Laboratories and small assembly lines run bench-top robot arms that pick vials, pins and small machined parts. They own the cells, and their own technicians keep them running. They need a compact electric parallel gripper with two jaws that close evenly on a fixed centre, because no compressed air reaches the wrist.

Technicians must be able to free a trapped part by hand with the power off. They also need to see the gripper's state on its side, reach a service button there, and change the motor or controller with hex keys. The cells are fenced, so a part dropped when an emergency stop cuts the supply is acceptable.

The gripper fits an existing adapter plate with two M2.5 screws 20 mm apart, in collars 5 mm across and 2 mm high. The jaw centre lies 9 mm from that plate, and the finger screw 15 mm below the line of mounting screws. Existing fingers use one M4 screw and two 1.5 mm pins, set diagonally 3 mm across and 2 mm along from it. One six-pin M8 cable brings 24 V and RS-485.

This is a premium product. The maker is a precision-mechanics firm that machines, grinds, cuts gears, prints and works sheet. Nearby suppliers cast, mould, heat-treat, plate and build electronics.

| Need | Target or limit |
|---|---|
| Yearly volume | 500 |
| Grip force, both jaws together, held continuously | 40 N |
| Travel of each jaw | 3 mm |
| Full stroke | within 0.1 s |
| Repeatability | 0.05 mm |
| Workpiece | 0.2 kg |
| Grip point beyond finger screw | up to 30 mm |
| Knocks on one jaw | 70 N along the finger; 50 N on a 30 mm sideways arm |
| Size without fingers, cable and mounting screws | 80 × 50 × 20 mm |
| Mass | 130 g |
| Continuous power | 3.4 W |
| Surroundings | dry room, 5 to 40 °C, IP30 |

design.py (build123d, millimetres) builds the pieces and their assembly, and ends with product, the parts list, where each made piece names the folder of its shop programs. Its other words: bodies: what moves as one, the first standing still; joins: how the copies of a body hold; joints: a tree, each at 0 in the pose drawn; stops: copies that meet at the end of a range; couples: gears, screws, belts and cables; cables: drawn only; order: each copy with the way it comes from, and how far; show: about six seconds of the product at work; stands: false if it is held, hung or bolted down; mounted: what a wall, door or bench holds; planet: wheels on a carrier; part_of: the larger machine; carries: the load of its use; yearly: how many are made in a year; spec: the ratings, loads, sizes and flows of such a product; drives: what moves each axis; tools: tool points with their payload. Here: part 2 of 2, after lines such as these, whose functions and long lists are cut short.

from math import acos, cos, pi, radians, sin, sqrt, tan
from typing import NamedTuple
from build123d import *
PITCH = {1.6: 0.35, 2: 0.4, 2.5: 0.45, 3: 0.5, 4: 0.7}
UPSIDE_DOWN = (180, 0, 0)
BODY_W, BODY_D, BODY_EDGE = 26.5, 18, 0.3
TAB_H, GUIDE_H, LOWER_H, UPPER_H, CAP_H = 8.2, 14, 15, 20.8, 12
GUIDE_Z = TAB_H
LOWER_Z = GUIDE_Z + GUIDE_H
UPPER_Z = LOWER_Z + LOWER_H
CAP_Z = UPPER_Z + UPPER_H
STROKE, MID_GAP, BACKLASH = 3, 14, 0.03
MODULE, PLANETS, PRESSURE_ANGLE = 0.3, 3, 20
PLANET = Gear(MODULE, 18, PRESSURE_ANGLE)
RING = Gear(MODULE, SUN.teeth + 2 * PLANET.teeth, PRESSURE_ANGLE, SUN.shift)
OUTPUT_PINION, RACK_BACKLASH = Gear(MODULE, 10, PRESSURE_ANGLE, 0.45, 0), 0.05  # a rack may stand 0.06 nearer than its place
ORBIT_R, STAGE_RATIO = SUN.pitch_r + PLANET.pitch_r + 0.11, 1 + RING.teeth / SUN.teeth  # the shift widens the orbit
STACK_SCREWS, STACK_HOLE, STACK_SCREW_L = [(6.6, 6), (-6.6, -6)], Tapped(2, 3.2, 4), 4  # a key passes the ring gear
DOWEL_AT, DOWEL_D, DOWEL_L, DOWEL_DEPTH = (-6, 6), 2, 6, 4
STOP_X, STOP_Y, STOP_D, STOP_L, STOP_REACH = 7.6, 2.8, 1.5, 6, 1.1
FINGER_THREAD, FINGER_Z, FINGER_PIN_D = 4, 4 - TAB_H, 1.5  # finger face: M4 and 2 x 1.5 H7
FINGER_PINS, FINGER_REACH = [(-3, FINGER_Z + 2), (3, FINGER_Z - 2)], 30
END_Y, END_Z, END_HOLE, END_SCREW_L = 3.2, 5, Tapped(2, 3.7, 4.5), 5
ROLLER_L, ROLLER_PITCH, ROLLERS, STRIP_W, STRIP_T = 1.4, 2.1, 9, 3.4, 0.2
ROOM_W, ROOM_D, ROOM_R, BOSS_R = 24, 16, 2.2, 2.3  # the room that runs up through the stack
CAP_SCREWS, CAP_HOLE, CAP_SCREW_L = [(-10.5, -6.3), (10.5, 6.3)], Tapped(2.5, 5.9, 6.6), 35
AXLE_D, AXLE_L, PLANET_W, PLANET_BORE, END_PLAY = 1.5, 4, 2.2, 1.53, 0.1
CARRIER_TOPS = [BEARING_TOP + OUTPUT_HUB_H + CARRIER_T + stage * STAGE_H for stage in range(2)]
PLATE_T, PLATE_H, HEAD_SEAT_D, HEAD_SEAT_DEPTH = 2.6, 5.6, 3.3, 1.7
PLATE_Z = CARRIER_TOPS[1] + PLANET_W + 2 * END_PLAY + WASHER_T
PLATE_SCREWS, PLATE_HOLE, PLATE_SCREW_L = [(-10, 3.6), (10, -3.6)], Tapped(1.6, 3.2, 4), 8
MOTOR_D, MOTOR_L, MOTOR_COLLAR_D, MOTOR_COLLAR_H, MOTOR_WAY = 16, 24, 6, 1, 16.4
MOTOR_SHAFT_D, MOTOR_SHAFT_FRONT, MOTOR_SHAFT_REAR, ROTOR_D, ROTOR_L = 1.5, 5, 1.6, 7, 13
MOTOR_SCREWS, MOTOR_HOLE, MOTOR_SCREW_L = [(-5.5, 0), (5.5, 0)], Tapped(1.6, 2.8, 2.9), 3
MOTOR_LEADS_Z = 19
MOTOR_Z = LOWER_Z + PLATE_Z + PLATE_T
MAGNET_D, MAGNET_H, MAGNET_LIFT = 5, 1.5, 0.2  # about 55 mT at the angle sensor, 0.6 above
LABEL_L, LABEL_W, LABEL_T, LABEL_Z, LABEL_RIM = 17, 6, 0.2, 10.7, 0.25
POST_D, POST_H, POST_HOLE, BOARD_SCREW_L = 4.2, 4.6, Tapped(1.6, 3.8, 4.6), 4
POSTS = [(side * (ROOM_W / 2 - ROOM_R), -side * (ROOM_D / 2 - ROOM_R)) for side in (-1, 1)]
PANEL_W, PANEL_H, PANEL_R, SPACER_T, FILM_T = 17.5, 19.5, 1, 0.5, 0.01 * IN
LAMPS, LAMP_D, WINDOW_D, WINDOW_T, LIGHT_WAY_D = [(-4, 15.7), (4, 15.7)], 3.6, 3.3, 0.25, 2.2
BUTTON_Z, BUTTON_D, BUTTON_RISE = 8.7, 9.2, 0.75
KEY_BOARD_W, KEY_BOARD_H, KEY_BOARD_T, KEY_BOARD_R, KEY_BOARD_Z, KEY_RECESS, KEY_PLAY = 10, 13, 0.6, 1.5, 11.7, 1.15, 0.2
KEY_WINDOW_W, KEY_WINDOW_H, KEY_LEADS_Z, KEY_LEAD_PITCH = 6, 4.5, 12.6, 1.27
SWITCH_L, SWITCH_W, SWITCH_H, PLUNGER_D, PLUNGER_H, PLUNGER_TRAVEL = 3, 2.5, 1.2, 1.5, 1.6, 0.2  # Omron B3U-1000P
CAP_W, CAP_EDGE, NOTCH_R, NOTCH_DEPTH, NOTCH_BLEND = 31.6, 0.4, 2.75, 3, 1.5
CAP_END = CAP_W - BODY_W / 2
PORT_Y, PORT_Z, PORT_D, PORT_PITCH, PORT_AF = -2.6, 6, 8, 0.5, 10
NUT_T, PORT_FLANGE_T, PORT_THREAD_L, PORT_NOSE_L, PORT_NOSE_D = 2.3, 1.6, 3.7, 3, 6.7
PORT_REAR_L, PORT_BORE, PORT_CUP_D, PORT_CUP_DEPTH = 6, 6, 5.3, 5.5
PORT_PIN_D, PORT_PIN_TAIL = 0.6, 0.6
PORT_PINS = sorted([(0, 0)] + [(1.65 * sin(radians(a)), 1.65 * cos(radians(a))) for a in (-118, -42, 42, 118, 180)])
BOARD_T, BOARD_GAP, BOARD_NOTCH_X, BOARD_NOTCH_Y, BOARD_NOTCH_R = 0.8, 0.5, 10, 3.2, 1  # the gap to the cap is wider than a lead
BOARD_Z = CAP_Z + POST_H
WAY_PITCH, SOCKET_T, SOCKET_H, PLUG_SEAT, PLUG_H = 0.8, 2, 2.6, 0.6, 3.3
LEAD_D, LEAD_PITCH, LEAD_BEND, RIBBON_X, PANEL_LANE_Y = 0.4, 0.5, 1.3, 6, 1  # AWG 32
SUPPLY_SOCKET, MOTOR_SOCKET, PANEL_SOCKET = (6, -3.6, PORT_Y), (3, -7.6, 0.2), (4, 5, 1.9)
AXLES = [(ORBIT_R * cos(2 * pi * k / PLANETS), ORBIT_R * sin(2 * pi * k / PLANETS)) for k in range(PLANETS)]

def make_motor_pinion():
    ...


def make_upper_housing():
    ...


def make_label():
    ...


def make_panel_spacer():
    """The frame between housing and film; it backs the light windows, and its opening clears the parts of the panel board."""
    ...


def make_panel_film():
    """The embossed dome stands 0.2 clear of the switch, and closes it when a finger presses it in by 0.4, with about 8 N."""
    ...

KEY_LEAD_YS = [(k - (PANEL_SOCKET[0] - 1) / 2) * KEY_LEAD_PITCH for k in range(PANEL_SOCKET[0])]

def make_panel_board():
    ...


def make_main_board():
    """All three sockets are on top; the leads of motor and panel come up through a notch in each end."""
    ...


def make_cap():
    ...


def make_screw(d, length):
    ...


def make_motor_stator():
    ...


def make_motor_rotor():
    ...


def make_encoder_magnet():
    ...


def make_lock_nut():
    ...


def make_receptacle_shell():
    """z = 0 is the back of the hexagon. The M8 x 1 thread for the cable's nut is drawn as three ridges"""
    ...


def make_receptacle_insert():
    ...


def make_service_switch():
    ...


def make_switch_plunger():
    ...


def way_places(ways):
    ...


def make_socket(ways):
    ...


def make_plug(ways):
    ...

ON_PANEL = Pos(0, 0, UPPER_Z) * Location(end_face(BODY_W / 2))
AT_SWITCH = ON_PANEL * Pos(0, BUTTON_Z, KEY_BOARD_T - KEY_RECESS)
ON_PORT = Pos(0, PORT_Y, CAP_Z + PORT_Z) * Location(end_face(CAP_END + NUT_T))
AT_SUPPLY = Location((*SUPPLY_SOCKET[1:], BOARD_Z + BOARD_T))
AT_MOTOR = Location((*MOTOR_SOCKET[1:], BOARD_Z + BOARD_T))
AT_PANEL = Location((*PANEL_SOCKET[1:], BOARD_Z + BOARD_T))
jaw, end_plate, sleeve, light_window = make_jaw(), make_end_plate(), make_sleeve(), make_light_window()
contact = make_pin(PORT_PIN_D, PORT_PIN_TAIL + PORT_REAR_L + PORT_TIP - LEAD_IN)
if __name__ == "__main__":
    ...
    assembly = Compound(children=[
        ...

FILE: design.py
        *[Location((x, y, LOWER_Z + PLATE_Z + PLATE_H)) * make_screw(PLATE_HOLE.d, PLATE_SCREW_L) for x, y in PLATE_SCREWS],  # Plate screw
        Location((0, 0, MOTOR_Z)) * make_motor_stator(),  # Motor stator-1
        Location((0, 0, MOTOR_Z)) * make_motor_rotor(),  # Motor rotor-1
        *[Location((x, y, MOTOR_Z - PLATE_T + HEAD_SEAT_DEPTH), UPSIDE_DOWN) * make_screw(MOTOR_HOLE.d, MOTOR_SCREW_L) for x, y in MOTOR_SCREWS],  # Motor screw
        Location((0, 0, MOTOR_Z - MOTOR_SHAFT_FRONT), (0, 0, 180)) * make_motor_pinion(),  # Motor pinion-1
        Location((0, 0, MOTOR_Z + MOTOR_L + MAGNET_LIFT)) * make_encoder_magnet(),  # Encoder magnet-1
        Location((0, 0, UPPER_Z)) * make_upper_housing(),  # Upper housing-1
        Location((0, LABEL_T - BODY_D / 2, UPPER_Z + LABEL_Z), (90, 0, 0)) * make_label(),  # Label-1
        ON_PANEL * Pos(0, 0, -KEY_RECESS) * make_panel_board(),  # Panel board-1
        AT_SWITCH * make_service_switch(),  # Service switch-1
        AT_SWITCH * make_switch_plunger(),  # Switch plunger-1
        ON_PANEL * make_panel_spacer(),  # Panel spacer-1
        ON_PANEL * Pos(0, 0, SPACER_T) * make_panel_film(),  # Panel film-1
        *[ON_PANEL * Pos(y, z, SPACER_T) * light_window for y, z in LAMPS],  # Light window
        Location((0, 0, BOARD_Z)) * make_main_board(),  # Main board-1
        *[Location((x, y, BOARD_Z + BOARD_T)) * make_screw(POST_HOLE.d, BOARD_SCREW_L) for x, y in POSTS],  # Board screw
        AT_SUPPLY * make_socket(SUPPLY_SOCKET[0]),  # Supply socket-1
        AT_SUPPLY * make_plug(SUPPLY_SOCKET[0]),  # Supply plug-1
        AT_MOTOR * make_socket(MOTOR_SOCKET[0]),  # Phase socket-1
        AT_MOTOR * make_plug(MOTOR_SOCKET[0]),  # Phase plug-1
        AT_PANEL * make_socket(PANEL_SOCKET[0]),  # Panel socket-1
        AT_PANEL * make_plug(PANEL_SOCKET[0]),  # Panel plug-1
        Location((0, 0, CAP_Z)) * make_cap(),  # Cap-1
        *[Location((x, y, CAP_Z + CAP_H - NOTCH_DEPTH)) * make_screw(CAP_HOLE.d, CAP_SCREW_L) for x, y in CAP_SCREWS],  # Cap screw
        ON_PORT * make_receptacle_shell(),  # Receptacle shell-1
        ON_PORT * make_receptacle_insert(),  # Receptacle insert-1
        *[ON_PORT * Pos(y, z, -PORT_REAR_L - PORT_PIN_TAIL) * contact for y, z in PORT_PINS],  # Receptacle pin
        ON_PORT * Location((0, 0, -NUT_T), (0, 0, 30)) * make_lock_nut(),  # Lock nut-1
    ])


def copies(name, *numbers):
    return [f"{name}-{n}" for n in numbers]


def bearing(n):
    return [f"Bearing outer ring-{n}", f"Bearing inner ring-{n}"]


def roller_strip(n):
    return [f"Roller cage-{n}", *copies("Guide roller", *range(ROLLERS * (n - 1) + 1, ROLLERS * n + 1))]


def jaw_body(n):
    pair = (2 * n - 1, 2 * n)
    return [f"Jaw-{n}", f"Rack-{n}", *copies("End plate", *pair), *copies("Sleeve", *pair), *copies("End screw", *pair),
            *roller_strip(pair[0]), *roller_strip(pair[1])]


def put(names, way, travel):
    return {"put": [names] if isinstance(names, str) else names, "from": way, "travel": travel}


def close_ends(ends, way):
    return [put(copies(name, *ends), way, 12) for name in ("End plate", "Sleeve", "End screw")]


def lead(colour, *points):
    return {"d": LEAD_D, "finish": f"{colour} plastic", "through": [["frame", list(at), way] for at, way in points]}


def supply_lead(colour, pin, way):
    """Straight along the cap's roof to the far half of the board: long enough to be plugged in with the cap held alongside, and no loop is left."""
    _, x, y = SUPPLY_SOCKET
    return lead(colour, ((CAP_END + NUT_T - PORT_REAR_L - PORT_PIN_TAIL, PORT_Y + pin[0], CAP_Z + PORT_Z + pin[1]), LEFT),
                ((RIBBON_X, y + way * LEAD_PITCH / WAY_PITCH, LOFT_Z), LEFT), ((x + LEAD_BEND, y + way, LOFT_Z), LEFT), ((x, y + way, PLUG_TOP), DOWN))


def rising_leads(colours, starts, socket, lane_y):
    """Up beside the motor, through the board's notch, and over into the plug."""
    ways, plug_x, plug_y = socket
    side, inward = (1, LEFT) if plug_x > 0 else (-1, RIGHT)
    notch_x = side * (BODY_W / 2 - KEY_RECESS - LEAD_BEND)
    lanes = [lane_y + way * LEAD_PITCH / WAY_PITCH for way in way_places(ways)]
    return [lead(colour, ((x, y, z), LEFT), ((x - LEAD_BEND, y, z + LEAD_BEND), UP), ((notch_x, lane, BOARD_Z), UP), ((notch_x, lane, PLUG_TOP), UP),
                 ((notch_x - side * LEAD_BEND, lane, LOFT_Z), inward), ((plug_x + side * LEAD_BEND, plug_y + lane - lane_y, LOFT_Z), inward),
                 ((plug_x, plug_y + way, PLUG_TOP), DOWN))
            for colour, (x, y, z), lane, way in zip(colours, starts, lanes, way_places(ways))]


def hard_pin(d, length, grams, ends=""):
    return bought(f"hardened dowel pin {d} m6 x {length}, ISO 8734{ends}", BEARING_STEEL, "steel", grams)


def made(folder, material, finish, **more):
    return {"folder": folder, "material": material, "finish": finish, **more}


def bought(name, material, finish, grams, **more):
    return {"bought": name, "material": material, "finish": finish, "grams": grams, **more}


def screw(hole, length):
    return {"bought": f"ISO4762 M{hole.d}x{length}", "finish": "stainless steel"}


UP, DOWN, RIGHT, LEFT, FRONT = [0, 0, 1], [0, 0, -1], [1, 0, 0], [-1, 0, 0], [0, -1, 0]
ALUMINIUM, CASE_STEEL, GEAR_STEEL, BEARING_STEEL = "aluminium 6061-T6", "case-hardening steel 16MnCr5", "alloy steel 42CrMo4", "bearing steel 100Cr6"
MOTOR = "brushless servomotor 16 x 24 (Portescap 16ECP24 class), 24 V, 16 ohms, 3.2 mNm at 0.4 A, knurled shaft"
RECEPTACLE = "M8 male panel connector, 6 pins, 30 V 1.5 A"
SWITCH = "tactile switch Omron B3U-1000P, 12 V 50 mA"
BEARING = "ball bearing MR82X 2.5 x 8 x 2.5, radial play MC4"
STRIP = "crossed-roller strip, 9 rollers 1.5 x 1.4 in a steel cage"
STAGES = {"output shaft": range(1, PLANETS + 1), "first carrier": range(PLANETS + 1, 2 * PLANETS + 1)}  # carrier: its planets
CONTACTS = copies("Receptacle pin", *range(1, len(PORT_PINS) + 1))
PLUG_TOP = BOARD_Z + BOARD_T + PLUG_SEAT + PLUG_H
LOFT_Z = PLUG_TOP + LEAD_BEND
JAW_MM_PER_DEGREE = radians(OUTPUT_PINION.pitch_r)

product = {
    "name": "MEGP 25E electric parallel gripper",
    "yearly": 500,
    "pieces": {
        "Guide housing": made("guide_housing", CASE_STEEL, "blackened steel"),
        "Jaw": made("jaw", CASE_STEEL, "blackened steel"),
        "Rack": made("rack", CASE_STEEL, "steel"),
        "Needle cage": made("needle_cage", "acetal (POM)", "black plastic"),
        "End plate": made("end_plate", "spring steel", "blackened steel"),
        "Sleeve": made("sleeve", "stainless steel 303", "stainless steel"),
        "Lower housing": made("lower_housing", ALUMINIUM, "nickel"),
        "Output shaft": made("output_shaft", CASE_STEEL, "steel"),
        "Bearing spacer": made("bearing_spacer", "stainless steel 303", "stainless steel"),
        "Output carrier": made("output_carrier", GEAR_STEEL, "steel"),
        "Carrier": made("carrier", GEAR_STEEL, "steel"),
        "Planet": made("planet", "phosphor bronze", "bronze"),
        "Sun pinion": made("sun_pinion", CASE_STEEL, "steel"),
        "Ring gear": made("ring_gear", GEAR_STEEL, "steel"),
        "Thrust washer": made("thrust_washer", "spring steel", "steel"),
        "Motor pinion": made("motor_pinion", GEAR_STEEL, "steel"),
        "Motor plate": made("motor_plate", ALUMINIUM, "aluminium"),
        "Upper housing": made("upper_housing", ALUMINIUM, "nickel"),
        "Label": made("label", "PET", "#0b2a55 plastic"),
        "Panel spacer": made("panel_spacer", "PET", "#182426 plastic"),
        "Panel film": made("panel_film", "PC", "#343c4a plastic", flexible=True),
        "Light window": made("light_window", "acrylic", "#59606e translucent plastic"),
        "Panel board": made("panel_board", "FR4", "green plastic"),
        "Main board": made("main_board", "FR4", "green plastic"),
        "Cap": made("cap", ALUMINIUM, "black anodised", threads=[
            {"male": False, "d": PORT_D, "pitch": PORT_PITCH, "from": [CAP_END, PORT_Y, PORT_Z], "to": [ROOM_W / 2, PORT_Y, PORT_Z]}]),
        "Guide roller": bought(STRIP, BEARING_STEEL, "steel", 0.02),
        "Roller cage": bought(STRIP, "stainless steel 304", "stainless steel", 0.07),
        "Needle roller": bought("needle roller 1.5 x 5.8, DIN 5402-3", BEARING_STEEL, "steel", 0.08),
        "Stop pin": hard_pin(STOP_D, STOP_L, 0.08),
        "Dowel": {"bought": f"ISO2338 {DOWEL_D}x{DOWEL_L}"},
        "Planet axle": hard_pin(AXLE_D, AXLE_L, 0.055, ", ends ground to length 0/-0.05"),
        "End screw": screw(END_HOLE, END_SCREW_L),
        "Stack screw": screw(STACK_HOLE, STACK_SCREW_L),
        "Plate screw": screw(PLATE_HOLE, PLATE_SCREW_L),
        "Motor screw": screw(MOTOR_HOLE, MOTOR_SCREW_L),
        "Board screw": screw(POST_HOLE, BOARD_SCREW_L),
        "Cap screw": screw(CAP_HOLE, CAP_SCREW_L),
        "Bearing outer ring": bought(BEARING, BEARING_STEEL, "steel", 0.38),
        "Bearing inner ring": bought(BEARING, BEARING_STEEL, "steel", 0.14),
        "Motor stator": bought(MOTOR, "steel", "stainless steel", 21, threads=[
            {"male": False, "d": MOTOR_HOLE.d, "pitch": PITCH[MOTOR_HOLE.d], "from": [x, y, 0], "to": [x, y, MOTOR_HOLE.thread]} for x, y in MOTOR_SCREWS]),
        "Motor rotor": bought(MOTOR, "steel", "steel", 4),
        "Encoder magnet": bought("diametric ring magnet 5 x 1.5 x 1.5, NdFeB N42SH", "neodymium", "nickel", 0.2),
        "Receptacle shell": bought(RECEPTACLE, "brass", "chrome", 2.6, threads=[
            {"male": True, "d": PORT_D, "pitch": PORT_PITCH, "from": [0, 0, 0], "to": [0, 0, -PORT_REAR_L]}]),
        "Receptacle insert": bought(RECEPTACLE, "PA6", "black plastic", 0.4),
        "Receptacle pin": bought(RECEPTACLE, "brass", "gold", 0.04),
        "Lock nut": bought("connector lock nut M8x0.5, 10 across flats", "brass", "chrome", 0.7, threads=[
            {"male": False, "d": PORT_D, "pitch": PORT_PITCH, "from": [0, 0, 0], "to": [0, 0, NUT_T]}]),
        "Service switch": bought(SWITCH, "PA6", "black plastic", 0.02),
        "Switch plunger": bought(SWITCH, "PA6", "black plastic", 0.002),
        "Supply socket": bought("JST BM06B-SURS-TF socket, 30 V 0.5 A", "PA6", "#e6dfc8 plastic", 0.05),
        "Supply plug": bought("JST 06SUR-32S plug, 30 V 0.5 A", "PA6", "white plastic", 0.03),
        "Phase socket": bought("JST BM03B-SURS-TF socket, 30 V 0.5 A", "PA6", "#e6dfc8 plastic", 0.03),
        "Phase plug": bought("JST 03SUR-32S plug, 30 V 0.5 A", "PA6", "white plastic", 0.02),
        "Panel socket": bought("JST BM04B-SURS-TF socket, 30 V 0.5 A", "PA6", "#e6dfc8 plastic", 0.04),
        "Panel plug": bought("JST 04SUR-32S plug, 30 V 0.5 A", "PA6", "white plastic", 0.02),
    },
    # The roller strips travel half as far as their jaw, and the needles spin in place; they are listed with jaw and frame
    "bodies": {
        "frame": ["Guide housing-1"],
        "right jaw": jaw_body(1),
        "left jaw": jaw_body(2),
        "output shaft": ["Output shaft-1", "Output carrier-1", "Bearing spacer-1", *copies("Bearing inner ring", 1, 2), *copies("Planet axle", *STAGES["output shaft"])],
        "first carrier": ["Carrier-1", "Sun pinion-1", *copies("Planet axle", *STAGES["first carrier"])],
        **{f"planet {n}": [f"Planet-{n}"] for planets in STAGES.values() for n in planets},
        "rotor": ["Motor rotor-1", "Motor pinion-1", "Encoder magnet-1"],
        "plunger": ["Switch plunger-1"],
    },
    "joins": [
        *[[pin, "Guide housing-1", "press"] for pin in ("Stop pin-1", "Stop pin-2", "Dowel-1")],
        *[[f"Rack-{n}", f"Jaw-{n}", "glue"] for n in (1, 2)],
        *[[ring, "Guide housing-1", "glue"] for ring in copies("Bearing outer ring", 1, 2)],
        ["Ring gear-1", "Lower housing-1", "press"],
        *[[ring, "Output shaft-1", "press"] for ring in (*copies("Bearing inner ring", 1, 2), "Output carrier-1")],
        *[[f"Planet axle-{n}", carrier, "press"] for carrier, planets in zip(("Output carrier-1", "Carrier-1"), STAGES.values()) for n in planets],
        ["Carrier-1", "Sun pinion-1", "press"],
        ["Motor pinion-1", "Motor rotor-1", "press"],
        ["Encoder magnet-1", "Motor rotor-1", "glue"],
        # Label and panel are bonded with transfer adhesive, which is counted in their thickness
        *[[piece, "Upper housing-1", "glue"] for piece in ("Label-1", "Panel board-1", "Panel spacer-1")],
        ["Panel film-1", "Panel spacer-1", "glue"],
        *[[piece, "Receptacle insert-1", "press"] for piece in ("Receptacle shell-1", *CONTACTS)],
        *[[window, "Panel spacer-1", "glue"] for window in copies("Light window", 1, 2)],
        ["Service switch-1", "Panel board-1", "solder"],
        *[[f"{name} socket-1", "Main board-1", "solder"] for name in ("Supply", "Phase", "Panel")],
        # The plugs hold by their contacts and friction bumps, and pull out by hand
        *[[f"{name} plug-1", f"{name} socket-1", "press"] for name in ("Supply", "Phase", "Panel")],
    ],
    "joints": [
        {"name": "right jaw", "type": "slide", "on": "frame", "moves": "right jaw", "at": [0, END_Y, GUIDE_Z + END_Z], "axis": RIGHT, "range": [-STROKE / 2, STROKE / 2]},
        {"name": "left jaw", "type": "slide", "on": "frame", "moves": "left jaw", "at": [0, -END_Y, GUIDE_Z + END_Z], "axis": LEFT, "range": [-STROKE / 2, STROKE / 2]},
        {"name": "output shaft", "type": "hinge", "on": "frame", "moves": "output shaft", "at": [0, 0, LOWER_Z], "axis": UP},
        {"name": "first carrier", "type": "hinge", "on": "frame", "moves": "first carrier", "at": [0, 0, LOWER_Z + CARRIER_TOPS[1]], "axis": UP},
        *[{"name": f"planet {n}", "type": "hinge", "on": carrier, "moves": f"planet {n}", "at": [x, y, LOWER_Z + z + PLANET_W / 2], "axis": UP}
          for (carrier, planets), z in zip(STAGES.items(), CARRIER_TOPS) for n, (x, y) in zip(planets, AXLES)],
        {"name": "rotor", "type": "hinge", "on": "frame", "moves": "rotor", "at": [0, 0, MOTOR_Z], "axis": UP},
        # A finger works it through the film's dome, which gives all round and is listed with the frame
        {"name": "plunger", "type": "slide", "on": "frame", "moves": "plunger", "at": [BODY_W / 2, 0, UPPER_Z + BUTTON_Z], "axis": LEFT, "range": [0, PLUNGER_TRAVEL]},
    ],
    "stops": [{"joint": joint, "at": side * STROKE / 2, "between": [f"Jaw-{n}", f"Stop pin-{n}"]}
              for n, joint in ((1, "right jaw"), (2, "left jaw")) for side in (-1, 1)],
    "couples": [
        {"follows": "output shaft", "drive": "right jaw", "ratio": -1 / JAW_MM_PER_DEGREE, "between": ["Output shaft-1", "Rack-1"]},
        {"follows": "left jaw", "drive": "output shaft", "ratio": -JAW_MM_PER_DEGREE, "between": ["Rack-2", "Output shaft-1"]},
        *[{"follows": f"planet {n}", "drive": carrier, "ratio": -RING.teeth / PLANET.teeth, "between": [f"Planet-{n}", "Ring gear-1"], "planet": True}
          for carrier, planets in STAGES.items() for n in planets],
        {"follows": "first carrier", "drive": "output shaft", "ratio": STAGE_RATIO, "between": ["Sun pinion-1", "Planet-1"], "planet": True},
        {"follows": "rotor", "drive": "first carrier", "ratio": STAGE_RATIO, "between": ["Motor pinion-1", "Planet-4"], "planet": True},
    ],
    # The force is the sum of both jaws. Where only 63% of it reaches long fingers, 40 N takes 0.35 A in the warm motor, and the limit of 0.4 A gives 46 N.
    # Holding 40 N for good takes 2.8 W in all, with the winding at 70 C and the housing at 50 C in a room at 25 C.
    # Full speed is 23,000 rpm at 19 V. The rotor acts as 14 kg at the jaw, so the controller closes on work at 35 mm/s,
    # which makes the stroke in 0.09 s, and homes on the stop pins at 5 mm/s. It brakes within 2 ms of meeting the work, then builds up the force
    "drives": [{"joint": "right jaw", "by": ["Motor stator-1", "Motor rotor-1"], "rated": 40, "peak": 46, "speed": 100, "brake": False}],
    "tools": [{"on": "Jaw-1", "at": [MID_GAP / 2, 0, GUIDE_Z + FINGER_Z], "payload_kg": 0.2}],
    # +24 V, 0.14 A (0.4 A peak): from the arm's tool port by receptacle, two red and two black supply leads, J1, fuse F1, inrush resistor R5 and diode D1.
    #     The arm's emergency stop cuts this rail, and with it the bridge. Its return meets the housing at the two posts, which cool the board.
    # +3.3 V, 40 mA: from the step-down converter U2 (300 mA), for controller U1, angle sensor U3, transceiver U4 and the panel.
    # Motor, 0.35 A (0.4 A peak): three-phase bridge U5 to U7 (33 V, 3.7 A) with shunt R1, by J2 and the three phase leads (0.5 A). No brake.
    # Encoder: U3 under the main board, over the magnet, by SPI to U1. Thermistor R3 to U1, which reads the winding's heat from its resistance.
    #     At 85 C on R3, the rating of sockets and transceiver, U1 reports overheating and cuts the current back.
    # Data: RS-485 by the green and yellow supply leads to U4, which bears 60 V. New firmware comes the same way; the debug pins end on test pads.
    # Green lamp, red lamp and service button: pins of U1, by J3 and the four panel leads, pin to pin: green lamp, +3.3 V, button, red lamp.
    "cables": [
        *map(supply_lead, ("red", "red", "black", "black", "green", "yellow"), PORT_PINS, way_places(SUPPLY_SOCKET[0])),
        *rising_leads(("brown", "orange", "yellow"),
                      [(-sqrt(MOTOR_D**2 / 4 - y**2), y, MOTOR_Z + MOTOR_LEADS_Z) for y in way_places(MOTOR_SOCKET[0])], MOTOR_SOCKET, 0),
        *rising_leads(("green", "red", "blue", "orange"),
                      [(BODY_W / 2 - KEY_RECESS, y, UPPER_Z + KEY_LEADS_Z) for y in KEY_LEAD_YS], PANEL_SOCKET, PANEL_LANE_Y),
    ],
    # Every screw goes in with medium threadlocker; rollers, bearings, teeth and planet axles are greased; the motor lies in heat-sink paste
    "order": [
        {"put": ["Guide housing-1"]},
        *[{"group": f"jaw {n}", "steps": [{"put": [f"Jaw-{n}"]}, put(f"Rack-{n}", UP, 8)]} for n in (1, 2)],
        {"group": "slides", "steps": [
            {"put": ["@jaw 1"]},
            put("Needle cage-1", FRONT, 10),
            put(copies("Needle roller", 2, 3), FRONT, 10),
            put(copies("Needle roller", 1, 4), FRONT, 10),
            put("@jaw 2", FRONT, 15)]},
        # The slides go onto the two setting pins; the plates of one end are the stop for the roller strips
        put("@slides", DOWN, 15),
        *close_ends((2, 3), LEFT),
        *[put(roller_strip(n), RIGHT, 30) for n in (1, 3, 2, 4)],
        *close_ends((1, 4), RIGHT),
        put(["Stop pin-1", "Stop pin-2", "Dowel-1"], UP, 10),
        {"group": "output carrier", "steps": [{"put": ["Output carrier-1"]}, put(copies("Planet axle", *STAGES["output shaft"]), UP, 6)]},
        {"group": "pinion shaft", "steps": [
            {"put": ["Output shaft-1"]},
            put(bearing(1), UP, 12),
            put("Bearing spacer-1", UP, 10),
            put(bearing(2), UP, 8),
            put("@output carrier", UP, 6)]},
        # The lower bearing is 2.3 into its seat when the pinion reaches the pinned racks; the carrier is turned until it drops in, and the setting pins are drawn
        put("@pinion shaft", UP, 15),
        put("Lower housing-1", UP, 10),
        put(copies("Stack screw", 1, 2), UP, 22),
        put("Ring gear-1", UP, 12),
        put(copies("Planet", *STAGES["output shaft"]), UP, 12),
        {"group": "first carrier", "steps": [
            {"put": ["Carrier-1"]},
            put("Sun pinion-1", DOWN, 6),
            put(copies("Planet axle", *STAGES["first carrier"]), UP, 6)]},
        # Each sun is turned as it goes down between its planets, the motor's by the magnet
        put("@first carrier", UP, 12),
        put(copies("Planet", *STAGES["first carrier"]), UP, 8),
        put("Thrust washer-1", UP, 5),
        {"group": "drive", "steps": [
            {"put": ["Motor stator-1", "Motor rotor-1"]},
            put("Motor pinion-1", DOWN, 6),
            put("Encoder magnet-1", UP, 5),
            put("Motor plate-1", DOWN, 12),
            put(copies("Motor screw", 1, 2), DOWN, 12)]},
        put("@drive", UP, 12),
        put(copies("Plate screw", 1, 2), UP, 30),
        {"group": "panel board", "steps": [{"put": ["Panel board-1"]}, put(["Service switch-1", "Switch plunger-1"], RIGHT, 5)]},
        {"group": "motor case", "steps": [
            {"put": ["Upper housing-1"]},
            put("Label-1", FRONT, 5),
            put("@panel board", RIGHT, 5),
            put("Panel spacer-1", RIGHT, 5),
            put("Panel film-1", RIGHT, 5),
            put(copies("Light window", 1, 2), RIGHT, 5)]},
        put("@motor case", UP, 28),
        {"group": "controller", "steps": [{"put": ["Main board-1"]}, put(["Supply socket-1", "Phase socket-1", "Panel socket-1"], UP, 5)]},
        put("@controller", UP, 10),
        put(copies("Board screw", 1, 2), UP, 10),
        put(["Phase plug-1", "Panel plug-1"], UP, 5),
        # The receptacle comes with its leads and plug, which pass through the port and turn freely as it is screwed in
        {"group": "head", "steps": [
            {"put": ["Receptacle shell-1", "Receptacle insert-1", *CONTACTS]},
            put("Lock nut-1", LEFT, 10),
            put("Cap-1", LEFT, 10)]},
        put("Supply plug-1", UP, 5),
        put("@head", UP, 15),
        put(copies("Cap screw", 1, 2), UP, 40),
    ],
    "show": [
        {"move": {"right jaw": STROKE / 2}, "seconds": 0.8},
        {"move": {"right jaw": -STROKE / 2}, "seconds": 1.4},
        {"light": True, "seconds": 0.4},
        {"move": {"right jaw": STROKE / 2}, "seconds": 0.7},
        {"move": {"right jaw": -STROKE / 2}, "seconds": 0.7},
        {"move": {"right jaw": STROKE / 2}, "seconds": 0.7},
        {"move": {"right jaw": -1}, "seconds": 0.7},
        {"move": {"right jaw": 0}, "seconds": 0.6},
    ],
    "carries": [{"on": ["Jaw-1"], "newtons": 70}, {"on": ["Jaw-2"], "newtons": 70}],
    "stands": False,
    "mounted": ["Guide housing-1"],
    "part_of": "Meca500 robot arm",
    "spec": {
        # 42.2 over cap and receptacle; the end screws of the far side add the rest
        "size": [44, 18, 70], "grams": 106, "volts": 24, "watts": 3.4, "ip": 30,
        "mates": [["Jaw-1", "M4"], ["Jaw-2", "M4"], ["Guide housing-1", "holes 20"]],
        "work": [{"drive": "right jaw", "by": "motor", "out": "left jaw", "travel": STROKE, "newtons": 20, "rated": 40}],
        # The grip at the end of the longest finger; 50 N on the same finger turned sideways is the rated 1.5 Nm
        "loads": [{"on": f"Jaw-{n}", "newtons": newtons, "way": way, "at": [way[0] * MID_GAP / 2, y, GUIDE_Z + FINGER_Z - drop]}
                  for n, way in ((1, RIGHT), (2, LEFT)) for newtons, y, drop in ((20, 0, FINGER_REACH), (50, FINGER_REACH, 0))],
    },
}
